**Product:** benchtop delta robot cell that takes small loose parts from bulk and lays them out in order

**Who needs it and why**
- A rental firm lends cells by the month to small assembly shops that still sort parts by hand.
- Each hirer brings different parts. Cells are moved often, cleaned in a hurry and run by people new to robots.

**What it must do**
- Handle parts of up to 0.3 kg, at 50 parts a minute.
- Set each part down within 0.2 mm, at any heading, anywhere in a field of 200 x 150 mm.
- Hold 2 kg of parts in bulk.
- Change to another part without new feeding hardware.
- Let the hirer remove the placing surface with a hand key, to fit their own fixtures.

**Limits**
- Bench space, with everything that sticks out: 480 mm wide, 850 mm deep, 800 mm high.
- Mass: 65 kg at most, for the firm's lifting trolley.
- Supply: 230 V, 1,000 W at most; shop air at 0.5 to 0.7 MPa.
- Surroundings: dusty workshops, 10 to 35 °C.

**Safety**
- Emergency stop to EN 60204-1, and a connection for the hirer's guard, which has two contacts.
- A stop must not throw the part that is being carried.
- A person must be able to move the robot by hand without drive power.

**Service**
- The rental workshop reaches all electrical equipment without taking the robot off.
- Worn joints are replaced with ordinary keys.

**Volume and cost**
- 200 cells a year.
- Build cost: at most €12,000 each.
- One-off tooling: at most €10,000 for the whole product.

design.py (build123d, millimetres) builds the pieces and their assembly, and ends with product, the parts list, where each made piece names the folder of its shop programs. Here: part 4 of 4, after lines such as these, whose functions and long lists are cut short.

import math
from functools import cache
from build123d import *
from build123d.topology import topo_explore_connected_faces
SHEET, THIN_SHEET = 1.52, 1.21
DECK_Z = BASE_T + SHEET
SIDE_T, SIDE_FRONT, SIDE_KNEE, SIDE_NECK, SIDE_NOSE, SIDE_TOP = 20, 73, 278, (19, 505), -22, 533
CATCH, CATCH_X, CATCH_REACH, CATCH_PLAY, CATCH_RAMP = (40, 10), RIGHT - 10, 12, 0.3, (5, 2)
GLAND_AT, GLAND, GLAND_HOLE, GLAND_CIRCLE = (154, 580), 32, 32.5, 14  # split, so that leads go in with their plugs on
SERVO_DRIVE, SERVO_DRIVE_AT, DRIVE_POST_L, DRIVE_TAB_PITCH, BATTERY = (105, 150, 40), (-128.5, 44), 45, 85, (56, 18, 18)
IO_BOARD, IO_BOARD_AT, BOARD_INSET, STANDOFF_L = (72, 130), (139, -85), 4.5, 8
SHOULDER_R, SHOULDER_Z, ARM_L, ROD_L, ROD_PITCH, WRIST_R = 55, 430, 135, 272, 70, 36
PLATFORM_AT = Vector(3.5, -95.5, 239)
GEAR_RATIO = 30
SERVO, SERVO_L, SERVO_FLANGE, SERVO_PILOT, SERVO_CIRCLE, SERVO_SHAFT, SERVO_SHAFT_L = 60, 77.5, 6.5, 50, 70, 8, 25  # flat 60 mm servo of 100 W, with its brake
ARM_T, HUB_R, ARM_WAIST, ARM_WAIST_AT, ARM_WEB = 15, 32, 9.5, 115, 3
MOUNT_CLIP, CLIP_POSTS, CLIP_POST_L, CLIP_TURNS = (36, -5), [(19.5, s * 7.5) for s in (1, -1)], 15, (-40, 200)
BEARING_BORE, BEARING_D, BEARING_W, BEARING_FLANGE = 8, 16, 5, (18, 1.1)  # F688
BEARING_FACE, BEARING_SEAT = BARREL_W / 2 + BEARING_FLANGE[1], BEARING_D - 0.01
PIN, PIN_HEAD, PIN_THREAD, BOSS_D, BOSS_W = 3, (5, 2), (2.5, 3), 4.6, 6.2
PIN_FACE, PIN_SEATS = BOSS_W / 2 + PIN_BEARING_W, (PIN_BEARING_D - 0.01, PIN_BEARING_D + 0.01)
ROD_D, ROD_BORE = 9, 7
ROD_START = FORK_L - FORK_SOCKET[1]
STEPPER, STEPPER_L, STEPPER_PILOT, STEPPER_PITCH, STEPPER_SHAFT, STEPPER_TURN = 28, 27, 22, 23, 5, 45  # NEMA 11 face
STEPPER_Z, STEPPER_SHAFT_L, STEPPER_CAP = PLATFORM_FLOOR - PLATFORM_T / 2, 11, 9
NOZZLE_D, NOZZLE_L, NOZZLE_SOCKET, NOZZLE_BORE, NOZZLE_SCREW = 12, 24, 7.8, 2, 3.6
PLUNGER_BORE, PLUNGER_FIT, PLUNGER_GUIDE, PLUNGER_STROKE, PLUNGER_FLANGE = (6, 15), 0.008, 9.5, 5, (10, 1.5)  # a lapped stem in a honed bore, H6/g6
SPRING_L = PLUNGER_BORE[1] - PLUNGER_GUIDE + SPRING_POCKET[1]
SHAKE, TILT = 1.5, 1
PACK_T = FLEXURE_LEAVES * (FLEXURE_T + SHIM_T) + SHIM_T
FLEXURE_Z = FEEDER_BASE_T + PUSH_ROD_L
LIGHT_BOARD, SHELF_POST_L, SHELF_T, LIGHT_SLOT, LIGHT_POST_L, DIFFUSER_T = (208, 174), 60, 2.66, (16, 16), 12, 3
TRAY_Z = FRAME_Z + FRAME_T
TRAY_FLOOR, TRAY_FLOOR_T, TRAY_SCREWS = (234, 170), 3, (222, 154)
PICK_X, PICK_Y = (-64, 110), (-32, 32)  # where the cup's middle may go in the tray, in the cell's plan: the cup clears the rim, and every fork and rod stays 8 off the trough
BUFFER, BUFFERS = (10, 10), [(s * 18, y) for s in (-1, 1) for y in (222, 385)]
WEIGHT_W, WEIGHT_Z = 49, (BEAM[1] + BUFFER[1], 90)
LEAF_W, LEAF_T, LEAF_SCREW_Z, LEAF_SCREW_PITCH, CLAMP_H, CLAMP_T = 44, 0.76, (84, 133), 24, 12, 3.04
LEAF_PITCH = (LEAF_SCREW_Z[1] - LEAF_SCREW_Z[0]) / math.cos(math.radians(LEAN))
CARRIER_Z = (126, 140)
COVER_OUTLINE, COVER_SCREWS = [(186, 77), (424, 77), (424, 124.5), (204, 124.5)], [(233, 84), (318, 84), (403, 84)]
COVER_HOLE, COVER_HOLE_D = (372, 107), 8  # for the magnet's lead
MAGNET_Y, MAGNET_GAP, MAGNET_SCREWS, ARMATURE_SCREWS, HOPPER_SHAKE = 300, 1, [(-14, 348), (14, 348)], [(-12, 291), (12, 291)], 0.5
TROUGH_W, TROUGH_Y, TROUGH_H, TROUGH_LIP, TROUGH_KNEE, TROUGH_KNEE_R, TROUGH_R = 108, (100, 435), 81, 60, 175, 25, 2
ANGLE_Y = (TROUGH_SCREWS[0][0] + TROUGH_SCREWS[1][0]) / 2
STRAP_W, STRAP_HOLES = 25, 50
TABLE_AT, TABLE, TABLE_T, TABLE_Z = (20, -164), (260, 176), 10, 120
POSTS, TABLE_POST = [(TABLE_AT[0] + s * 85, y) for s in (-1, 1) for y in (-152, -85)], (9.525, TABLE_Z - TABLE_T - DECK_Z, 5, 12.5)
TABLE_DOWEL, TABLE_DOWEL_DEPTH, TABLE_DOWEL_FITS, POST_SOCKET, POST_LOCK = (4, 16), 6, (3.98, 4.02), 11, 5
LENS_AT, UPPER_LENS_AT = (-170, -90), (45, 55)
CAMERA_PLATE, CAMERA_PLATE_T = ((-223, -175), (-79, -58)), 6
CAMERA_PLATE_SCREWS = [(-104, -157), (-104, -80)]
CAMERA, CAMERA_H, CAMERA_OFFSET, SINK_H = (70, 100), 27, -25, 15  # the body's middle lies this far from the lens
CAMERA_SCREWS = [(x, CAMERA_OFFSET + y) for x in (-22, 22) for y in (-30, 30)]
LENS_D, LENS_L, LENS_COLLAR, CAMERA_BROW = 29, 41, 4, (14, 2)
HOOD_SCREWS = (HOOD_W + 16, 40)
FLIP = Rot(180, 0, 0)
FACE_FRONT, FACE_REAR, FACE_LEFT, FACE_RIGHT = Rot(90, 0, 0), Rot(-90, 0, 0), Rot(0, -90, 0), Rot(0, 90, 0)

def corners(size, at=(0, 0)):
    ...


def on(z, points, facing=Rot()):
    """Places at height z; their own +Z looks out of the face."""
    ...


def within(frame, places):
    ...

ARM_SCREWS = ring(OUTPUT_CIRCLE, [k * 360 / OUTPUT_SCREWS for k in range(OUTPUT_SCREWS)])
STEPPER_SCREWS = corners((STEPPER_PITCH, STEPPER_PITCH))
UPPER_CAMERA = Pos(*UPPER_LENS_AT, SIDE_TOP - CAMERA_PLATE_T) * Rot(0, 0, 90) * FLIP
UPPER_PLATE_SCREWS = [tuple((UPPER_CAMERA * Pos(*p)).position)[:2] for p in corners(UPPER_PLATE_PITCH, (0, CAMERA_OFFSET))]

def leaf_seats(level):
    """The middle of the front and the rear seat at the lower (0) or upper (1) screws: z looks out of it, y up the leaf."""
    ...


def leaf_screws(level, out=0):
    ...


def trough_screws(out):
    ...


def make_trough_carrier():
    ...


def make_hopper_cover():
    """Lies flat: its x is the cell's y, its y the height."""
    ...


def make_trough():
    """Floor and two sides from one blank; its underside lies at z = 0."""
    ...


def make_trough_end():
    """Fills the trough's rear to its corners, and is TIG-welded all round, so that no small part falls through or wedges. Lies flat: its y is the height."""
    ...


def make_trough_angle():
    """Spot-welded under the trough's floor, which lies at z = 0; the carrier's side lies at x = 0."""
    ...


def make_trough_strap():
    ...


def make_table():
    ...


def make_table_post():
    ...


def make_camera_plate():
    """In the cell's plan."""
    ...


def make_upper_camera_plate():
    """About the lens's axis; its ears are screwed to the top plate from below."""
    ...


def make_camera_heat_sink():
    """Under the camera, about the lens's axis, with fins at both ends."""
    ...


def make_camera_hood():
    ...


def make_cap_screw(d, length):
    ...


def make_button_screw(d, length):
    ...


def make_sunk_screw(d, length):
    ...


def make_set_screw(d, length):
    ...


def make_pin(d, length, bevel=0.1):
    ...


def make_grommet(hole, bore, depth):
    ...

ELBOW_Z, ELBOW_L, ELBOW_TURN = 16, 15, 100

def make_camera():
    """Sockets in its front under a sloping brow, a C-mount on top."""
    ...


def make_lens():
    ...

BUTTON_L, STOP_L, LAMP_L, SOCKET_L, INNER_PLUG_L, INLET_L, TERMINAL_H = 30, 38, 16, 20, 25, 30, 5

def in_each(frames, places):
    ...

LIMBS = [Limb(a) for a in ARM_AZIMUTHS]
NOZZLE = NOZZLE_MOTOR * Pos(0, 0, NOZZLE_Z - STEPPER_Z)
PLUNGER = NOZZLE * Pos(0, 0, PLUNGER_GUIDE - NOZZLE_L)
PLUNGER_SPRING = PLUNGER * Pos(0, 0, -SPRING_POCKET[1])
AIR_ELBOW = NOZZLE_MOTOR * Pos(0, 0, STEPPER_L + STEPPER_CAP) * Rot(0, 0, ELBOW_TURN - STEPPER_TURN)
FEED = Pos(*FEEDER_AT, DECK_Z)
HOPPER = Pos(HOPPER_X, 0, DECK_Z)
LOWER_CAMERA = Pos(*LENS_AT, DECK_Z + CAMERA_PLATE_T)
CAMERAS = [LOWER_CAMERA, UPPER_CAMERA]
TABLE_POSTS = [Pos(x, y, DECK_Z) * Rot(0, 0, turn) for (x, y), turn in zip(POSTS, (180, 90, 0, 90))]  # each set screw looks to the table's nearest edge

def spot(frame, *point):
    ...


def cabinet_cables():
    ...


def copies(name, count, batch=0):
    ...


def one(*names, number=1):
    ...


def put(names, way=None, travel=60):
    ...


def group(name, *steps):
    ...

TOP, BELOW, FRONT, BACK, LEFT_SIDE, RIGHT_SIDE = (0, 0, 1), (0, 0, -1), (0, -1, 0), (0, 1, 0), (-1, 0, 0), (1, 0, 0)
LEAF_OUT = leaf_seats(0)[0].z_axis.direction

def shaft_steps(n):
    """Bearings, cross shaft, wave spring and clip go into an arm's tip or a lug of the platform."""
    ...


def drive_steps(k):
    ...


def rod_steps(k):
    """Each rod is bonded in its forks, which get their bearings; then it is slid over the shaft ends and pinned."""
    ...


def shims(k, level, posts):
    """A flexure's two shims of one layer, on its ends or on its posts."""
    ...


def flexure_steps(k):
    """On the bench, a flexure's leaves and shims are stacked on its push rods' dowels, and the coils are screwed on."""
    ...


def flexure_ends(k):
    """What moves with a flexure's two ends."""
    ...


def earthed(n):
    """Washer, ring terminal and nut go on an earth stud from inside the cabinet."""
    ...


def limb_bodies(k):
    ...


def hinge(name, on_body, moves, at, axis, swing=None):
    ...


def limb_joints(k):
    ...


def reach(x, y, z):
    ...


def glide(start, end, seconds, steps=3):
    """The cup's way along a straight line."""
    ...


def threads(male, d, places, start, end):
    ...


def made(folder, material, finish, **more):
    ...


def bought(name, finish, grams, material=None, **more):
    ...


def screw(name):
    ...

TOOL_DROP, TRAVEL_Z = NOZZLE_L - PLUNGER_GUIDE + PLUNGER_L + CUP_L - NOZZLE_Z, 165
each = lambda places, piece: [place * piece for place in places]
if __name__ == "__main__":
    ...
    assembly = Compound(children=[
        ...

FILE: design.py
        *each(within(HOPPER, leaf_screws(0, LEAF_T + CLAMP_T) + leaf_screws(1, LEAF_T + CLAMP_T)), make_cap_screw(4, 12)),  # Leaf screw, thread lock
        HOPPER * make_trough_carrier(),  # Trough carrier-1
        *each([HOPPER * Plane.YZ.offset(x).location for x in (-WEIGHT_W / 2 - SHEET, WEIGHT_W / 2)], make_hopper_cover()),  # Hopper cover
        *each([HOPPER * Pos(s * (WEIGHT_W / 2 + SHEET), y, z) * Rot(0, 90 * s, 0) for s in (-1, 1) for y, z in COVER_SCREWS], make_button_screw(3, 6)),  # Cover screw, thread lock
        HOPPER * Pos(WEIGHT_W / 2 + SHEET, *COVER_HOLE) * FACE_RIGHT * make_grommet(COVER_HOLE_D, 4.5, 3),  # Hopper grommet-1
        HOPPER * Pos(0, 0, CARRIER_Z[1]) * make_trough(),  # Trough-1
        HOPPER * Pos(0, TROUGH_Y[1], CARRIER_Z[1]) * FACE_FRONT * make_trough_end(),  # Trough end-1
        HOPPER * Pos(0, TROUGH_KNEE + STRAP_W / 2, CARRIER_Z[1] + TROUGH_H - THIN_SHEET) * make_trough_strap(),  # Trough strap-1
        *each([HOPPER * Pos(s * LEAF_W / 2, ANGLE_Y, CARRIER_Z[1]) * Rot(0, 0, 90 - 90 * s) for s in (-1, 1)], make_trough_angle()),  # Trough angle
        *each(within(HOPPER, trough_screws(THIN_SHEET)), make_button_screw(4, 8)),  # Trough screw, thread lock

        Pos(*TABLE_AT, TABLE_Z - TABLE_T) * make_table(),  # Table-1
        *each(TABLE_POSTS, make_table_post()),  # Table post
        *each(on(TABLE_Z - TABLE_T + TABLE_DOWEL_DEPTH, POSTS, FLIP), make_pin(*TABLE_DOWEL)),  # Table dowel
        *each(in_each(TABLE_POSTS, [Pos(TABLE_DOWEL[0] / 2 + 3, 0, TABLE_POST[1] - POST_LOCK) * FACE_RIGHT]), make_set_screw(3, 3)),  # Table set screw
        Pos(0, 0, DECK_Z) * make_camera_plate(),  # Camera plate-1
        *each(on(DECK_Z + CAMERA_PLATE_T, CAMERA_PLATE_SCREWS), make_sunk_screw(5, 16)),  # Camera plate screw
        UPPER_CAMERA * Pos(0, 0, -CAMERA_PLATE_T) * make_upper_camera_plate(),  # Upper camera plate-1
        *each(on(SIDE_TOP - CAMERA_PLATE_T, UPPER_PLATE_SCREWS, FLIP), make_cap_screw(4, 12)),  # Upper plate screw, thread lock
        *each(CAMERAS, make_camera_heat_sink()),  # Camera heat sink
        *each(in_each(CAMERAS, [Pos(0, 0, SINK_H)]), make_camera()),  # Camera
        *each(in_each(CAMERAS, [Pos(0, 0, SINK_H + CAMERA_H + LENS_COLLAR)]), make_lens()),  # Lens
        *each(in_each(CAMERAS, on(-CAMERA_PLATE_T, CAMERA_SCREWS, FLIP)), make_sunk_screw(3, 25)),  # Camera screw, thread lock
        LOWER_CAMERA * make_camera_hood(),  # Camera hood-1
        *each(within(LOWER_CAMERA, on(SHEET, corners(HOOD_SCREWS))), make_button_screw(3, 6)),  # Hood screw
    ])

    AL, AL7075, STEEL, STAINLESS, POM = "aluminium 6061-T6", "aluminium 7075-T6", "steel DC01", "stainless steel 304", "acetal (POM)"
    WHITE, DARK, BLACK = "#e6e6e6 paint", "#2e2e2e paint", "#1c1c1c anodised"
    GEAR = "strain wave gear reducer, size 17, 30:1, hat type with crossed roller bearing, 8.8 N m rated, 16 N m peak"
    SERVO_UNIT = "flat AC servo motor, 60 mm frame, 77.5 long, 230 V 100 W, 0.32 N m, 1.1 N m peak, 3000 rpm, with 24 V brake 0.39 N m and multi-turn absolute encoder"
    STEPPER_UNIT = "hollow shaft pick-and-place stepper motor NEMA 11, 24 V 1 A, 0.05 N m, front bearing locked for 50 N of thrust, with encoder and air swivel"
    COIL_UNIT = "voice coil actuator 29 x 40, 24 V, 7 N continuous, 22 N peak, without guide, 1.1 mm radial gap"
    MAGNET_UNIT = "vibrator electromagnet actuator with armature, 24 V 15 W, 30 N"
    BEARING, PIN_BEARING, LAMP = "flanged ball bearing F688ZZ, 8 x 16 x 5", "flanged ball bearing F693ZZ, 3 x 8 x 4", "LED dome signal lamp 30 mm, 24 V 1 W"
    panel_thread = lambda length: threads(True, 16, [Pos()], 0, -length)
    standoff_threads = lambda length, stud, size=3: threads(True, size, [Pos()], 0, -stud) + threads(False, size, [Pos()], length, length - 2 * size)
    standoff = lambda length, stud=6: bought(f"hex standoff M3 x {length}, male-female", "brass", length / 6, "brass", threads=standoff_threads(length, stud))
    push_button = lambda colour: bought("push button 16 mm, momentary, two contacts, with 24 V ring light", colour, 14, "steel", threads=panel_thread(22))
    lens_top = CAMERA_H + LENS_COLLAR
    home, pick, place = PLATFORM_AT - Vector(0, 0, TOOL_DROP), Vector(sum(PICK_X) / 2, PICK_Y[1] - 10, DECK_Z + TRAY_Z + TRAY_FLOOR_T + 2), Vector(TABLE_AT[0] + 50, TABLE_AT[1], TABLE_Z + 2)
    over_pick, over_lens, over_place = (Vector(x, y, TRAVEL_Z) for x, y, _ in (pick, Vector(*LENS_AT), place))

    product = {
        "name": "Benchtop delta robot feeding cell",
        "yearly": 200,
        "pieces": {
            "Base plate": made("base_plate", AL, WHITE),
            "Deck": made("deck", STEEL, DARK),
            "Left side plate": made("left_side_plate", AL, WHITE),
            "Right side plate": made("right_side_plate", AL, WHITE),
            "Top plate": made("top_plate", AL, "aluminium"),
            "Cabinet wall": made("cabinet_wall", STEEL, WHITE),
            "Cabinet top": made("cabinet_top", STEEL, WHITE),
            "Lid catch": made("lid_catch", STEEL, WHITE),
            "Cabinet lug": made("cabinet_lug", STEEL, WHITE),
            "Rear panel": made("rear_panel", STEEL, WHITE),
            "Overlay": made("overlay", "PET", "#5a5a5a plastic"),
            "IO board": made("io_board", "FR4", "green plastic"),
            "Robot mount": made("robot_mount", AL, BLACK),
            "Drive bracket": made("drive_bracket", AL, BLACK),
            "Motor adapter": made("motor_adapter", AL, BLACK),
            "Upper arm": made("upper_arm", AL7075, BLACK),
            "Cross shaft": made("cross_shaft", "alloy steel 42CrMo4", "blackened steel"),
            "Rod fork": made("rod_fork", AL7075, BLACK),
            "Platform": made("platform", AL7075, BLACK),
            "Nozzle": made("nozzle", "free-cutting steel 11SMnPb30", "blackened steel"),
            "Plunger": made("plunger", "brass C360", "brass"),
            "Plunger spring": made("plunger_spring", "spring steel", "steel"),
            "Feeder base": made("feeder_base", AL, BLACK),
            "Feeder housing": made("feeder_housing", STEEL, "#c4c4c4 paint"),
            "Housing lug": made("cabinet_lug", STEEL, "#c4c4c4 paint"),
            "Shaker frame": made("shaker_frame", AL, "aluminium"),
            "Push rod": made("push_rod", AL, "aluminium"),
            "Flexure post": made("push_rod", AL, "aluminium"),
            "Flexure": made("flexure", "spring steel", "steel", flexible=True),
            "Flexure shim": made("flexure_shim", "brass C260", "brass"),
            "Flexure clamp": made("flexure_clamp", "mild steel S235", "zinc steel"),
            "Light shelf": made("light_shelf", "aluminium 5052-H32", "aluminium"),
            "Driver board": made("driver_board", "FR4", "green plastic"),
            "Backlight board": made("backlight_board", "FR4", "white plastic"),
            "Diffuser": made("diffuser", "acrylic", "white plastic"),
            "Tray": made("tray", POM, "#333333 plastic"),
            "Tray floor": made("tray_floor", POM, "#f6f6f6 plastic"),
            "Hopper beam": made("hopper_beam", AL, BLACK),
            "Beam plate": made("beam_plate", "mild steel S235", "blackened steel"),
            "Counterweight": made("counterweight", "mild steel S235", "blackened steel"),
            "Tail weight": made("tail_weight", "mild steel S235", "blackened steel"),
            "Trough carrier": made("trough_carrier", AL, BLACK),
            "Leaf spring": made("leaf_spring", "spring steel", "steel", flexible=True),
            "Leaf clamp": made("leaf_clamp", "mild steel S235", "zinc steel"),
            "Hopper cover": made("hopper_cover", STEEL, "#b4b4b4 paint"),
            "Trough": made("trough", STAINLESS, "stainless steel"),
            "Trough end": made("trough_end", STAINLESS, "stainless steel"),
            "Trough strap": made("trough_strap", STAINLESS, "stainless steel"),
            "Trough angle": made("trough_angle", STAINLESS, "stainless steel"),
            "Table": made("table", AL, BLACK),
            "Table post": made("table_post", AL, BLACK),
            "Camera plate": made("camera_plate", AL, BLACK),
            "Upper camera plate": made("upper_camera_plate", AL, BLACK),
            "Camera heat sink": made("camera_heat_sink", AL, BLACK),
            "Camera hood": made("camera_hood", STEEL, DARK),

            "Gear flexspline": bought(GEAR, "blackened steel", 275, "steel"),
            "Gear circular spline": bought(GEAR, "blackened steel", 240, "steel", threads=threads(False, 3, on(ARM_T / 2, ARM_SCREWS), 0, 7)),
            "Gear wave generator": bought(GEAR, "steel", 85, "steel"),
            "Servo housing": bought(SERVO_UNIT, "#1c1c1c paint", 290, "aluminium"),
            "Servo stator": bought(SERVO_UNIT, "copper", 180, "steel"),
            "Servo brake": bought(SERVO_UNIT, "steel", 160, "steel"),
            "Servo encoder": bought(SERVO_UNIT, "green plastic", 25),
            "Servo rotor": bought(SERVO_UNIT, "steel", 135, "steel", threads=threads(False, 3, [Pos(0, 0, -SERVO_SHAFT_L)], 0, 6)),
            "Shaft key": bought("parallel key DIN 6885 A 3 x 3 x 14", "steel", 0.9, "steel"),
            "Adapter O-ring": {"bought": "ORING 65x1.5", "material": "rubber NBR"},
            "Arm O-ring": {"bought": "ORING 45x1.5", "material": "rubber NBR"},
            "Servo O-ring": {"bought": "ORING 50x1.5", "material": "rubber NBR"},
            "Nozzle O-ring": {"bought": "ORING 2.8x1", "material": "rubber NBR"},
            "Bearing outer ring": bought(BEARING, "steel", 3, "steel"),
            "Bearing inner ring": bought(BEARING, "steel", 1.3, "steel"),
            "Shaft clip": screw("DIN6799 6"),
            "Wave spring": bought("crest-to-crest wave spring 8.2 x 10.6, 4 free, 40 N at 2.2", "steel", 0.2, "spring steel"),
            "Fork bearing outer ring": bought(PIN_BEARING, "steel", 0.7, "steel"),
            "Fork bearing inner ring": bought(PIN_BEARING, "steel", 0.25, "steel"),
            "Wave washer": bought("wave washer 8.1 x 10 x 0.15, 0.7 free, 10 N at 0.4", "steel", 0.03, "spring steel", flexible=True),
            "Fork pin": bought("ground shoulder screw 3 x 14, M2.5", "blackened steel", 1.1, "steel", threads=threads(True, 2.5, [Pos(0, 0, 0.2 - 2 * PIN_FACE)], 0, -PIN_THREAD[1])),
            "Fork nut, thread lock": screw("ISO4032 M2.5"),
            "Rod": bought(f"carbon fibre tube {ROD_D} x {ROD_BORE}, cut to {ROD_L - 2 * ROD_START}", "#555555 plastic", 9.5, "carbon fibre"),
            "Loom clip": bought("nylon P-clip for two 4 mm leads, M3", "black plastic", 0.4),
            "Wrist clip": bought("nylon P-clip for one 4 mm lead, M3", "black plastic", 0.3),
            "Clip post, thread lock": bought(f"aluminium hex standoff M3 x {CLIP_POST_L}, male-female", BLACK, 2, "aluminium", threads=standoff_threads(CLIP_POST_L, 6)),
            "Arm cable tie": bought("cable tie 2.5 x 100", "black plastic", 0.25),
            "Rod cable tie": bought("cable tie 2.5 x 60", "black plastic", 0.15),
            "Nozzle motor": bought(STEPPER_UNIT, "#151515 paint", 75, "steel", threads=threads(False, 2.5, on(0, STEPPER_SCREWS), 0, 4) + threads(False, 5, [Pos(0, 0, STEPPER_L + STEPPER_CAP)], 0, -6)),
            "Nozzle motor shaft": bought(STEPPER_UNIT, "steel", 25, "steel"),
            "Nozzle lead plug": bought("keyed plug, 10 poles, side outlet, on the nozzle's lead", "black plastic", 2.5),
            "Air elbow": bought("push-in elbow fitting M5 for 4 mm tube", "#dddddd plastic", 3, threads=threads(True, 5, [Pos()], 0, -4)),
            "Suction cup": bought("flat suction cup 32 mm", "black rubber", 2, "rubber NBR"),
            "Voice coil magnet": bought(COIL_UNIT, "steel", 115, "steel", threads=threads(False, 4, [Pos()], 0, 6)),
            "Voice coil": bought(COIL_UNIT, "copper", 22, "aluminium"),
            "Frame bumper, locking patch": bought("rubber buffer 8 x 6 on a stud M3 x 8", "black rubber", 1, threads=threads(True, 3, [Pos()], 0, -8)),
            "Hopper magnet": bought(MAGNET_UNIT, "blackened steel", 270, "steel"),
            "Hopper armature": bought(MAGNET_UNIT, "blackened steel", 135, "steel", threads=threads(False, 4, on(CARRIER_Z[0], ARMATURE_SCREWS), 0, -8)),
            "Rubber mount": bought("rubber-metal mount 10 x 10, M4 male-female, 55 Shore A, 40 N/mm", "black rubber", 3, threads=threads(True, 4, [Pos()], 0, -8) + threads(False, 4, [Pos(0, 0, BUFFER[1])], 0, -4.5)),
            "Tray pin": bought("dowel pin 8 m6 x 10 with a taper nose, hardened and ground", "steel", 3.3, "steel"),
            "Table dowel": {"bought": "ISO2338 4x16"},
            "Flexure dowel": {"bought": "ISO2338 3x14"},
            "Plunger pin": {"bought": "ISO2338 2x4"},
            "Frame magnet": {"bought": "MAGNET 10x4"},
            "Tray magnet": bought("neodymium ring magnet 10 x 4, N45, countersunk for M3", "chrome", 2),
            "Camera": bought("industrial camera, GigE with power over Ethernet, 5 W, C-mount", "#d9601a paint", 260, "aluminium", threads=threads(False, 3, on(0, CAMERA_SCREWS), 0, 7) + threads(False, 25.4, [Pos(0, 0, lens_top)], 0, -6)),
            "Lens": bought("C-mount lens, 1 inch x 32", "blackened steel", 60, "aluminium", threads=threads(True, 25.4, [Pos()], 0, -4)),

            "Stop button": push_button("#e0a090 plastic"),
            "Start button": push_button("#8fd6b0 plastic"),
            "Reset button": push_button("#d8d890 plastic"),
            "Brake release button": bought("push button 16 mm, momentary, three make contacts, 24 V 1 A", "#e0b020 plastic", 14, "steel", threads=panel_thread(22)),
            "Emergency stop": bought("emergency stop button 16 mm, two break contacts, turn to release", "#d8402a plastic", 22, threads=panel_thread(20)),
            "Lamp base": bought(LAMP, "black plastic", 16, threads=panel_thread(LAMP_L)),
            "Lamp dome": bought(LAMP, "#f2f2f2 plastic", 5),
            "Panel nut": bought("panel nut M16 x 1", "brass", 3, "brass", threads=threads(False, 16, [Pos()], 0, 3)),
            "Fan": bought("fan 80 x 25, 24 V 2 W", "black plastic", 80),
            "Fan filter": bought("fan guard with filter mat, 80 mm", "black plastic", 15),
            "Mains inlet": bought("snap-in IEC C14 inlet with switch, fuse and filter, 230 V 6 A", "black plastic", 60),
            "Network socket": bought("panel socket M12 X-coded, Ethernet", "steel", 20, "brass", threads=panel_thread(SOCKET_L)),
            "Guard socket": bought("panel socket M12 A-coded, for the guard's two channels", "steel", 20, "brass", threads=panel_thread(SOCKET_L)),

            "Feeder socket": bought("panel socket M12 T-coded, 12 A, for 24 V and RS485", "steel", 20, "brass", threads=panel_thread(SOCKET_L)),
            "Filter regulator": bought("air filter regulator, 0.7 MPa, bulkhead outlet for 6 mm tube", "grey plastic", 170, threads=panel_thread(SOCKET_L)),
            "Cable gland": bought("split cable gland M32 x 1.5 with an insert for three leads", "black plastic", 30, threads=threads(True, GLAND, [Pos()], 0, -12)),
            "Gland nut": bought("gland lock nut M32 x 1.5", "black plastic", 3, threads=threads(False, GLAND, [Pos()], 0, 5)),
            "Cable clip": bought("self-adhesive cable clip for three leads", "white plastic", 1),
            "Grommet": bought("split cable grommet 26 x 15, bore 15", "black rubber", 7, "rubber NBR"),
            "Hopper grommet": bought("cable grommet 8 x 3", "black rubber", 0.4, "rubber NBR"),
            "Toothed washer": bought("toothed lock washer DIN 6798 A 4.3", "zinc steel", 0.14, "steel"),
            "Earth nut": {"bought": "ISO4032 M4"},
            "Earth stud": {"bought": "STUD M4x10"},
            "Fan nut": {"bought": "ISO4032 M4"},
            "Servo drive": bought("EtherCAT servo drive, 230 V 100 W, 1.1 A, 3.9 A peak, with two-channel safe torque off, quick stop input and brake output", "#30343a plastic", 750),
            "Drive post": bought(f"hex standoff M4 x {DRIVE_POST_L}, male-female", "zinc steel", 14, "steel", threads=standoff_threads(DRIVE_POST_L, 8, 4)),
            "Encoder battery": bought("encoder backup battery 3.6 V, a primary AA cell in a self-adhesive box", "black plastic", 28),
            "Controller": bought("vision and motion controller, 24 V 45 W, EtherCAT, RS485, two PoE camera ports", "aluminium", 650),
            "Nozzle driver": bought("closed-loop stepper driver, EtherCAT, 24 V 2 A", "#30343a plastic", 90),
            "Vacuum ejector": bought("vacuum ejector with supply and release valves 24 V, vacuum switch and filter", "#d0d0d0 plastic", 110),
            "DIN rail": bought("top hat rail 35 x 7.5, EN 60715, cut to 210", "zinc steel", 75, "steel"),
            "Power supply": bought("DIN rail power supply 230 V to 24 V 10 A", "aluminium", 950),
            "Circuit breaker": bought("DIN rail circuit breaker, two poles, C6", "#e0e0e0 plastic", 220),
            "Contactor": bought("DIN rail contactor 9 A, three poles, 24 V coil, with mirror contact", "#b0b0b0 plastic", 260),
            "Safety relay": bought("DIN rail safety relay, two channels, 24 V, monitored reset, two instant safety contacts, two delayed by 0.2 s, all of 6 A, and a signal contact", "yellow plastic", 190),
            "Terminal block": bought("DIN rail fused distribution terminals, 24 V 20 A", "blue plastic", 60),
            "Earth bar": bought("brass earth bar, nine ways", "brass", 50, "brass"),
            "Earth ring terminal": bought("ring terminal M4 for the earth wire", "brass", 0.9, "brass"),
            "Board standoff": standoff(STANDOFF_L),
            "Shelf post": standoff(SHELF_POST_L),
            "Diffuser post": standoff(LIGHT_POST_L, 9),
            "Clinch nut": {"bought": "CLINCH M4"},
            **{name: {"bought": "ISO2338 6x20"} for name in ("Foot dowel", "Head dowel", "Bracket dowel")},
            **{name: screw(size) for size, names in {
                "ISO4762 M8x25": ["Foot screw"], "ISO4762 M8x30": ["Head screw"], "ISO4762 M6x20": ["Bracket screw, thread lock", "Mount screw, thread lock", "Beam screw, thread lock"],
                "ISO4762 M6x40": ["Tail screw, thread lock"], "ISO4762 M5x20": ["Post screw", "Feeder bolt, thread lock"],
                "ISO4762 M4x35": ["Fan screw, thread lock"], "ISO4762 M4x25": ["Counterweight screw, thread lock"],
                "ISO4762 M4x12": ["Upper plate screw, thread lock", "Armature screw, thread lock", "Leaf screw, thread lock", "Servo screw, thread lock"], "ISO4762 M4x10": ["Magnet screw, thread lock"],
                "ISO4762 M3x30": ["Gear screw, thread lock"], "ISO4762 M3x16": ["Arm screw, thread lock"], "ISO4762 M3x12": ["Flexure post screw, thread lock"], "ISO4762 M3x8": ["Shaft end screw, thread lock"],
                "ISO7380 M4x8": ["Panel screw", "Equipment screw", "Earth screw", "Trough screw, thread lock"], "ISO7380 M4x16": ["Cabinet screw"],
                "ISO7380 M3x6": ["Board screw, thread lock", "Cover screw, thread lock", "Hood screw", "Wrist clip screw, thread lock"], "ISO7380 M3x8": ["Clip screw, thread lock"],
                "ISO7380 M3x10": ["Frame screw, thread lock"], "ISO7380 M3x16": ["Coil screw, thread lock"],
                "ISO10642 M5x16": ["Camera plate screw"], "ISO10642 M4x16": ["Housing screw, thread lock"], "ISO10642 M4x12": ["Shaker screw, thread lock"],
                "ISO10642 M3x25": ["Camera screw, thread lock"], "ISO10642 M3x10": ["Tray screw, locking patch"],
                "ISO10642 M2.5x6": ["Nozzle motor screw, thread lock"], "ISO4026 M3x3": ["Table set screw"], "ISO4026 M3x4": ["Nozzle set screw, thread lock"]}.items() for name in names},
        },
        "bodies": {
            "frame": ["Base plate-1"],
            **{name: parts for k in range(3) for name, parts in limb_bodies(k).items()},
            "platform": [*one("Platform", "Nozzle motor", "Nozzle lead plug", "Air elbow"), *copies("Nozzle motor screw, thread lock", 4), *(c for n in (1, 3, 5) for c in copies("Bearing outer ring", 2, n)),
                         *copies("Clip post, thread lock", 2), *copies("Wrist clip", 2), *copies("Wrist clip screw, thread lock", 2)],
            "nozzle": one("Nozzle motor shaft", "Nozzle", "Nozzle O-ring", "Nozzle set screw, thread lock", "Plunger pin", "Plunger spring"),
            "plunger": one("Plunger", "Suction cup"),
            "tray": [*one("Shaker frame", "Tray", "Tray floor"), *flexure_ends(0), *flexure_ends(1),
                     *copies("Frame bumper, locking patch", 4, 1), *copies("Frame screw, thread lock", 8), *copies("Tray pin", 2), *copies("Frame magnet", 4), *copies("Tray magnet", 4), *copies("Tray screw, locking patch", 8)],
            "trough": [*one("Trough", "Trough end", "Trough strap", "Trough carrier", "Hopper armature"), *copies("Trough angle", 2), *copies("Trough screw, thread lock", 4), *copies("Armature screw, thread lock", 2),
                       *copies("Leaf clamp", 2, 1), *copies("Leaf screw, thread lock", 4, 1)],
        },
        "joins": [
            *[[pin, "Base plate-1", "press"] for pin in copies("Foot dowel", 4)],
            *[[pin, "Top plate-1", "press"] for pin in copies("Head dowel", 6) + copies("Grommet", 4)],
            *[[pin, f"Drive bracket-{k + 1}", "press"] for k in range(3) for pin in copies("Bracket dowel", 2, k)],
            *[[f"Shaft key-{n}", f"Servo rotor-{n}", "press"] for n in (1, 2, 3)],
            *[[ring_, "Platform-1" if n % 2 else f"Upper arm-{n // 2 + 1}", "press"] for n in range(6) for ring_ in copies("Bearing outer ring", 2, n)],
            *[[f"Fork bearing outer ring-{2 * n - 1}", f"Rod fork-{n}", "press"] for n in range(1, 13)],
            *[[f"Rod-{2 * k + side}", f"Rod fork-{4 * k + side + end}", "glue"] for k in range(3) for side in (1, 2) for end in (0, 2)],  # epoxy, in a jig whose two parallel pins set the length and clock the forks
            ["Suction cup-1", "Plunger-1", "press"],  # stretched over the barb
            ["Plunger pin-1", "Nozzle-1", "press"],
            *[[pin, bar, "press"] for pin, bar in zip(copies("Flexure dowel", 12), copies("Push rod", 4) + 2 * copies("Flexure post", 4))],
            ["Nozzle lead plug-1", "Nozzle motor-1", "press"],  # it latches in its socket
            ["Hopper grommet-1", "Hopper cover-2", "press"],  # all grommets have a second lip behind the wall
            *[[part, "Cabinet wall-1", "weld"] for part in copies("Cabinet lug", 2)],  # spot welds, as on the feeder's housing and under the trough
            *[[part, "Feeder housing-1", "weld"] for part in copies("Housing lug", 2)],
            *[[part, "Trough-1", "weld"] for part in copies("Trough angle", 2)],
            *[[part, "Cabinet top-1", "weld"] for part in copies("Lid catch", 2)],  # TIG
            *[[f"Clinch nut-{n}", sheet, "press"] for n, sheet in enumerate([*sorted(2 * copies("Cabinet lug", 2)), *4 * ["Cabinet wall-1"], *2 * ["Cabinet top-1"], *sorted(2 * copies("Housing lug", 2))], 1)],
            ["Earth stud-1", "Cabinet wall-1", "press"], ["Earth stud-2", "Cabinet top-1", "press"],
            *[[pin, "Table-1", "press"] for pin in copies("Table dowel", 4)],
            ["Arm cable tie-1", "Upper arm-1", "tie"], *[[f"Rod cable tie-{k + 1}", f"Rod-{k // 2 + 1}", "tie"] for k in range(4)],
            ["Overlay-1", "Cabinet wall-1", "glue"],  # self-adhesive, as the cable clips and the battery boxes are
            *[[f"Encoder battery-{n}", f"Servo drive-{n}", "glue"] for n in (1, 2, 3)],
            ["Mains inlet-1", "Rear panel-1", "snap"],
            *[[unit, "DIN rail-1", "snap"] for unit in one("Power supply", "Circuit breaker", "Contactor", "Safety relay", "Terminal block")],
            *[[clip, "Right side plate-1", "glue"] for clip in copies("Cable clip", 3)],
            *[[pin, "Shaker frame-1", "press"] for pin in copies("Tray pin", 2)],
            *[[magnet, "Shaker frame-1", "glue"] for magnet in copies("Frame magnet", 4)],
            *[[f"Frame magnet-{n}", f"Tray magnet-{n}", "magnet"] for n in range(1, 5)],
            ["Trough strap-1", "Trough-1", "weld"], ["Trough end-1", "Trough-1", "weld"],  # TIG; the end in one closed seam along both sides and the floor
        ],
        # The shoulders' ranges are the controller's. It also keeps the platform off table, trough and side plates: the trough overhangs the tray, so parts are picked within PICK_X and PICK_Y, where the feeder gathers them.
        "joints": [
            *[joint for k in range(3) for joint in limb_joints(k)],
            hinge("wrist", "wrist shaft 1", "platform", LIMBS[0].wrist, LIMBS[0].axis),
            hinge("nozzle", "platform", "nozzle", PLATFORM_AT, TOP, [-180, 180]),
            {"name": "plunger", "type": "slide", "on": "nozzle", "moves": "plunger", "at": spot(PLUNGER, 0, 0, -PLUNGER_GUIDE / 2), "axis": TOP, "range": [0, PLUNGER_STROKE]},
            {"name": "tray shake", "type": "turn-slide", "on": "frame", "moves": "tray", "at": spot(FEED, 0, 0, FLEXURE_Z + PACK_T / 2), "axis": TOP, "about": RIGHT_SIDE,
             "range": {"slide": [-SHAKE, SHAKE], "turn": [-TILT, TILT]}},
            {"name": "hopper shake", "type": "slide", "on": "frame", "moves": "trough", "at": spot(HOPPER * leaf_seats(0)[0], 0, LEAF_PITCH / 2, LEAF_T / 2), "axis": tuple(LEAF_OUT),
             "range": [-HOPPER_SHAKE, HOPPER_SHAKE]},
        ],
        "stops": [{"joint": "plunger", "at": 0, "between": ["Plunger-1", "Plunger pin-1"]}, {"joint": "plunger", "at": PLUNGER_STROKE, "between": ["Plunger-1", "Nozzle-1"]}],
        "springs": [{"copy": "Plunger spring-1", "from": ["plunger", spot(PLUNGER_SPRING, 0, 0, 0)], "to": ["nozzle", spot(PLUNGER_SPRING, 0, 0, SPRING_L)]}],
        "loops": [
            *[{"between": [f"rod {n}b", f"wrist shaft {n}"], "at": tuple(limb.pins[3]), "axis": tuple(limb.pin)} for n, limb in enumerate(LIMBS, 1)],
            *[{"between": [f"wrist shaft {n}", "platform"], "at": tuple(limb.wrist + limb.axis * s * (BEARING_FACE - BEARING_W / 2)), "axis": tuple(limb.axis)}
              for n, limb in enumerate(LIMBS[1:], 2) for s in (-1, 1)],  # one for each bearing
        ],
        "couples": [{"follows": f"rotor {n}", "drive": f"shoulder {n}", "ratio": GEAR_RATIO + 1, "between": one("Gear wave generator", "Gear circular spline", number=n), "unit": True} for n in (1, 2, 3)],
        # A shoulder's rated torque is the motor's 0.32 N m through 31:1, less a quarter that the gear loses; the servo drives limit its peak to the gear's.
        # On the last 10 mm down to a part, they limit the push to what the nozzle's motor bears
        "drives": [
            *[{"joint": f"shoulder {n}", "by": one("Servo stator", "Servo rotor", number=n), "rated": 7.5, "peak": 16, "speed": 580, "brake": True} for n in (1, 2, 3)],
            {"joint": "nozzle", "by": one("Nozzle motor", "Nozzle motor shaft"), "rated": 0.03, "peak": 0.05, "speed": 1800},
            {"joint": "tray shake.slide", "with": "tray shake.turn", "by": one("Voice coil magnet", "Voice coil"), "rated": 28, "peak": 88, "speed": 300},
            {"joint": "tray shake.turn", "with": "tray shake.slide", "by": one("Voice coil magnet", "Voice coil", number=2), "rated": 1.65, "peak": 5.2, "speed": 260},  # the rear two against the front two
            {"joint": "hopper shake", "by": one("Hopper magnet", "Hopper armature"), "rated": 30, "peak": 30, "speed": 190},
        ],
        "tools": [{"on": "Suction cup-1", "at": tuple(home), "payload_kg": 0.3}],
        "bends": [*[[f"Leaf spring-{n}", part] for n in (1, 2) for part in ("Trough carrier-1", f"Leaf clamp-{n + 2}")],
                  *[[f"Flexure-{k + leaf}", part] for k in range(2) for leaf in (1, 3) for part in flexure_ends(k)]],
        # Rails
        #   230 V 6 A: inlet (switch, fuse, filter) > breaker > power supply, and breaker > contactor > the three servo drives, by a lead that runs from drive to drive (1.1 A each, 3.9 A peak).
        #   Earth: inlet > earth bar, and from there a wire each to the three servo drives, the power supply, top plate, rear panel, wall and lid. Each motor has it from its drive, by a core of its power cable.
        #   24 V 10 A: power supply > fused terminals > the servo drives' logic (0.9 A), controller (1.9 A), safety relay (2.3 A with what it switches), brake release (0.9 A, in place of the relay's) and IO board (3.9 A).
        #   5 V 0.1 A: a regulator on the IO board and one on the driver board, for their logic.
        #   3.6 V: a battery on each servo drive keeps its encoder's count of turns while the mains is off.
        # The stop (category 1): emergency stop and guard socket feed both channels of the safety relay. Each of its four contacts is two in series, one of each channel, and no program lies in their way:
        #   1, at once: the quick stop input of every servo drive, by the yellow lead that runs from drive to drive. They ramp down at the 3.3 g that the cup bears, from full speed in 0.09 s;
        #   2, at once: 24 V for feeder and hopper (3.6 A), by the IO board's interlock plug. The signal contact tells the IO board;
        #   3, after 0.2 s: the first safe torque off input of every servo drive, and 24 V for the three brakes (0.9 A), in the yellow lead, so that they close on arms that stand;
        #   4, after 0.2 s: the second safe torque off inputs, the nozzle driver (1 A) and the contactor's coil (0.2 A). The vacuum stays on, so the part stays on the cup.
        #   The reset button's second contact, in series with the contactor's mirror contact, resets the safety relay by a lead of its own.
        # The brake release has its own fuse, ahead of the safety relay. While its button is held, each of its three contacts feeds one brake, by the brake plug of that drive.
        #   The drives stay without torque; the gears' friction holds the arms' weight, and a hand can move them, to free someone or to set the gauge pin.
        # Loads and sensors
        #   Shoulder motors and brakes: a servo drive each, by the 6.5 mm power cable; their encoders by the 6 mm cable. Nozzle driver and drives hang on the controller's EtherCAT line.
        #   Nozzle motor and encoder: nozzle driver, by the 4 mm lead down rod 1b. Vacuum: regulator > ejector > 4 mm tube down rod 1a > elbow > hollow shaft > cup.
        #   Stop, start and reset buttons, lamp, fans (always on), the ejector's valves and switch, hopper magnet: IO board, a lead each; the board hangs on the controller's RS485 line.
        #   Voice coils (0.3 A each, 1 A peak, each behind a resettable fuse) and backlight (0.3 A): driver board, fed with 24 V and RS485 from the IO board by the 6 mm cable and the feeder's socket.
        #   Cameras: the controller's two PoE ports.
        "cables": cabinet_cables(),
        "order": [
            put("Base plate-1"), put(copies("Foot dowel", 4), TOP, 15), put("Deck-1", TOP, 15), put(one("Left side plate", "Right side plate"), TOP, 15), put(copies("Foot screw", 8), BELOW, 40),
            put(copies("Table post", 4), TOP, 10), put(copies("Post screw", 4), BELOW, 30), put(copies("Cable clip", 3), BACK, 10),
            group("tray", put("Tray-1"), put(copies("Tray magnet", 4), BELOW, 5), put("Tray floor-1", BELOW, 5), put(copies("Tray screw, locking patch", 8), BELOW, 12)),
            group("shaker frame", put("Shaker frame-1"), put(copies("Tray pin", 2), TOP, 10), put(copies("Frame magnet", 4), TOP, 5)),
            *[group(f"housing lug {k + 1}", put(f"Housing lug-{k + 1}"), put(copies("Clinch nut", 2, 5 + k), TOP, 5)) for k in range(2)],
            group("housing", put("Feeder housing-1"), put("@housing lug 1", RIGHT_SIDE, 20), put("@housing lug 2", LEFT_SIDE, 20), put("Feeder socket-1", BACK, 25), put("Panel nut-9", FRONT, 25)),
            *[step for k in range(2) for step in flexure_steps(k)],
            *[group(f"flexure post {n}", put(f"Flexure post-{n}"), put(f"Flexure dowel-{n + 4}", TOP, 10), put(f"Flexure dowel-{n + 8}", BELOW, 10)) for n in range(1, 5)],
            group("feeder", put("Feeder base-1"), put(copies("Voice coil magnet", 4), TOP, 10), *[put(f"@flexure post {n}", TOP, 10) for n in range(1, 5)],
                  put(copies("Shaker screw, thread lock", 4) + copies("Flexure post screw, thread lock", 8), BELOW, 20),
                  put(copies("Board standoff", 4, 1), TOP, 10), put("Driver board-1", TOP, 10), put(copies("Board screw, thread lock", 4, 1), TOP, 10),
                  put(copies("Shelf post", 4), TOP, 10), put("@housing", TOP, 95), put(copies("Housing screw, thread lock", 4), BELOW, 20),
                  put(shims(0, 0, True) + shims(1, 0, True), TOP, 10), put("@flexure 1", TOP, 75), put("@flexure 2", TOP, 75), put(shims(0, 2, True) + shims(1, 2, True), TOP, 10),
                  put(copies("Flexure clamp", 4, 1), TOP, 10), put(copies("Flexure post screw, thread lock", 8, 1), TOP, 15),
                  put("Light shelf-1", TOP, 30), put("Backlight board-1", TOP, 35), put(copies("Diffuser post", 4), TOP, 30), put("Diffuser-1", TOP, 15), put(copies("Frame bumper, locking patch", 4), TOP, 15),
                  put("@shaker frame", TOP, 10), put(copies("Frame screw, thread lock", 8), TOP, 15)),
            put("@feeder", TOP, 20), put(copies("Feeder bolt, thread lock", 4), TOP, 115), put("@tray", TOP, 10),
            group("beam", put("Hopper beam-1"), put("Beam plate-1", FRONT, 40)), put("@beam", TOP, 20), put(copies("Beam screw, thread lock", 4), TOP, 70), put(copies("Rubber mount", 4), TOP, 12),
            put("Counterweight-1", TOP, 10), put(copies("Counterweight screw, thread lock", 4), TOP, 42), put(one("Hopper magnet", "Hopper armature"), TOP, 10), put(copies("Magnet screw, thread lock", 2), TOP, 15),
            put("Trough carrier-1", TOP, 10), put(copies("Armature screw, thread lock", 2), TOP, 22),
            *[put(names, LEAF_OUT * s, 14) for k, s in enumerate((1, -1)) for names in (f"Leaf spring-{k + 1}", [f"Leaf clamp-{k + n}" for n in (1, 3)], copies("Leaf screw, thread lock", 2, k) + copies("Leaf screw, thread lock", 2, k + 2))],
            put("Tail weight-1", BACK, 30), put(copies("Tail screw, thread lock", 2), BACK, 80),
            *[put(names, way, 10) for k, way in enumerate((LEFT_SIDE, RIGHT_SIDE)) for names in (f"Hopper cover-{k + 1}", copies("Cover screw, thread lock", 3, k))],
            put("Hopper grommet-1", RIGHT_SIDE, 6), group("trough", put("Trough-1"), put("Trough end-1", BACK, 10), put(copies("Trough angle", 2), BELOW, 10), put("Trough strap-1", TOP, 10)), put("@trough", TOP, 20),
            *[put(copies("Trough screw, thread lock", 2, k), way, 12) for k, way in enumerate((LEFT_SIDE, RIGHT_SIDE))],
            group("lower camera", put("Camera plate-1"), put("Camera heat sink-1", TOP, 10), put("Camera-1", TOP, 10), put(copies("Camera screw, thread lock", 4), BELOW, 30), put("Lens-1", TOP, 10),
                  put("Camera hood-1", TOP, 95), put(copies("Hood screw", 4), TOP, 10)),
            put("@lower camera", LEFT_SIDE, 60), put(copies("Camera plate screw", 2), TOP, 20),
            group("table", put("Table-1"), put(copies("Table dowel", 4), BELOW, 10)), put("@table", TOP, 20),
            *[put(f"Table set screw-{n}", post.x_axis.direction, 6) for n, post in enumerate(TABLE_POSTS, 1)],
            group("upper camera", put("Upper camera plate-1"), put("Camera heat sink-2", BELOW, 10), put("Camera-2", BELOW, 10), put(copies("Camera screw, thread lock", 4, 1), TOP, 30), put("Lens-2", BELOW, 10)),
            *[step for k in range(3) for step in drive_steps(k)],
            group("nozzle", put("Nozzle-1"), put("Nozzle O-ring-1", TOP, 10), put("Plunger spring-1", BELOW, 18), put("Plunger-1", BELOW, 15), put("Plunger pin-1", NOZZLE.x_axis.direction, 6),
                  put("Suction cup-1", BELOW, 6)),
            group("platform", put("Platform-1"), *[step for n in (1, 3, 5) for step in shaft_steps(n)], put(one("Nozzle motor", "Nozzle motor shaft"), TOP, 32),
                  put(copies("Nozzle motor screw, thread lock", 4), BELOW, 10), put(one("Air elbow", "Nozzle lead plug"), TOP, 8), put("@nozzle", BELOW, 12), put("Nozzle set screw, thread lock-1", NOZZLE.x_axis.direction, 6),
                  *[put(copies(name, 2), TOP, 10) for name in ("Clip post, thread lock", "Wrist clip", "Wrist clip screw, thread lock")]),
            group("robot", put("Robot mount-1"), put("Loom clip-2", BELOW, 10), put("Clip screw, thread lock-2", BELOW, 12),
                  *[step for k in range(3) for step in (put(f"@drive {k + 1}", BELOW, 15), put(copies("Bracket screw, thread lock", 2, k), TOP, 45))],
                  *[step for k in range(3) for step in rod_steps(k)], {**put(["Arm cable tie-1", *copies("Rod cable tie", 4)]), "in_place": "tied"}),
            group("head", put("Top plate-1"), put(copies("Head dowel", 6), BELOW, 15), put(copies("Grommet", 4), TOP, 20), put("@upper camera", BELOW, 10),
                  put(copies("Upper plate screw, thread lock", 4), BELOW, 15), put("@robot", BELOW, 15), put(copies("Mount screw, thread lock", 6), TOP, 30)),
            put("@head", TOP, 20), put(copies("Head screw", 8), TOP, 35),
            *[put(names, TOP, 20) for k in range(2) for names in (f"Servo drive-{k + 1}", copies("Drive post", 4, k))],
            put(["Servo drive-3", *one("Controller", "Nozzle driver", "Vacuum ejector", "DIN rail", "Earth bar", "Toothed washer")], TOP, 20), put("Earth ring terminal-1", TOP, 5),
            put([*copies("Equipment screw", 14), "Earth screw-1"], TOP, 12), put(copies("Encoder battery", 3), FRONT, 10),
            put(one("Power supply", "Circuit breaker", "Contactor", "Safety relay", "Terminal block"), TOP, 20),
            put(copies("Board standoff", 4), TOP, 10), put("IO board-1", TOP, 10), put(copies("Board screw, thread lock", 4), TOP, 10),
            *[group(f"lug {k + 1}", put(f"Cabinet lug-{k + 1}"), put(copies("Clinch nut", 2, k), TOP, 5)) for k in range(2)],
            group("hood", put("Cabinet wall-1"), put(copies("Clinch nut", 4, 1), FRONT, 5), put("Earth stud-1", BACK, 12), put("@lug 1", RIGHT_SIDE, 20), put("@lug 2", LEFT_SIDE, 20), put("Overlay-1", FRONT, 10),
                  put(one("Stop button", "Start button", "Reset button", "Emergency stop"), FRONT, 45), put(copies("Panel nut", 4), BACK, 45),
                  put("Brake release button-1", RIGHT_SIDE, 35), put("Panel nut-10", LEFT_SIDE, 35), *earthed(3)),
            put("@hood", TOP, 170), put(copies("Cabinet screw", 4), BELOW, 25),
            group("rear panel", put("Rear panel-1"), put(copies("Fan", 2), FRONT, 10), put(copies("Fan filter", 2), BACK, 10), put(copies("Fan screw, thread lock", 8), BACK, 40), put(copies("Fan nut", 8), FRONT, 8),
                  put(one("Mains inlet", "Network socket", "Guard socket", "Filter regulator", "Cable gland"), BACK, 35), put(["Panel nut-6", "Panel nut-7", "Panel nut-8", "Gland nut-1"], FRONT, 25),
                  put("Earth screw-2", BACK, 10), *earthed(2)),
            put("@rear panel", BACK, 40), put(copies("Panel screw", 7), BACK, 12),
            group("lid", put("Cabinet top-1"), put(copies("Clinch nut", 2, 4), FRONT, 5), put("Earth stud-2", BACK, 12), put(copies("Lid catch", 2), BELOW, 10),
                  put(one("Lamp base", "Lamp dome"), TOP, 20), put("Panel nut-5", BELOW, 20), *earthed(4)),
            {**put("@lid"), "path": [(0, -CATCH_REACH - 3, 0), (0, 0, 40)]}, put(["Panel screw-8", "Panel screw-9"], BACK, 12),
        ],
        "show": [
            {"move": {"hopper shake": HOPPER_SHAKE, "tray shake.slide": SHAKE}, "seconds": 0.15},
            {"move": {"hopper shake": -HOPPER_SHAKE, "tray shake.slide": -SHAKE}, "seconds": 0.15},
            *[{"move": {"hopper shake": 0, "tray shake.slide": 0.6 * k, "tray shake.turn": 0.5 * k}, "seconds": 0.15} for k in (1, -1, 0)],  # the throw to the front
            *glide(home, over_pick, 0.6), *glide(over_pick, pick, 0.4, 1),
            *[{"move": {**reach(*(pick - Vector(0, 0, give))), "plunger": give}, "seconds": 0.2} for give in (2.5, 0)],  # the plunger gives as the cup lands on the part
            *glide(pick, over_pick, 0.4, 1), *glide(over_pick, over_lens, 1, 4), *glide(over_lens, over_place, 1, 4),
            {"move": {"nozzle": 180}, "seconds": 0.4},
            *glide(over_place, place, 0.4, 1), *glide(place, over_place, 0.4, 1), *glide(over_place, home, 0.6),
            {"move": {"nozzle": 0}, "seconds": 0.4},
        ],
        "tolerances": {"Nozzle": {"features": [{"at": (0, PLUNGER_BORE[0] / 2, PLUNGER_GUIDE - NOZZLE_L), "size": "H6", "ra": 0.2}]},
                       "Plunger": {"features": [{"at": (0, (PLUNGER_BORE[0] - PLUNGER_FIT) / 2, -PLUNGER_GUIDE), "size": "js6", "ra": 0.2}]}},
        "carries": [{"on": ["Table-1"], "newtons": 20}, {"on": ["Trough-1"], "newtons": 20}],
        "spec": {"grams": 55000, "size": [None, None, 722], "volts": 230, "watts": 1000,
                 "flows": [{"of": "air", "bar": 0.6, "in": tuple(home + Vector(0, 0, 1.5)), "out": spot(AIR_ELBOW, ELBOW_L - 1, 0, ELBOW_Z), "bore": 1.8}]},
    }
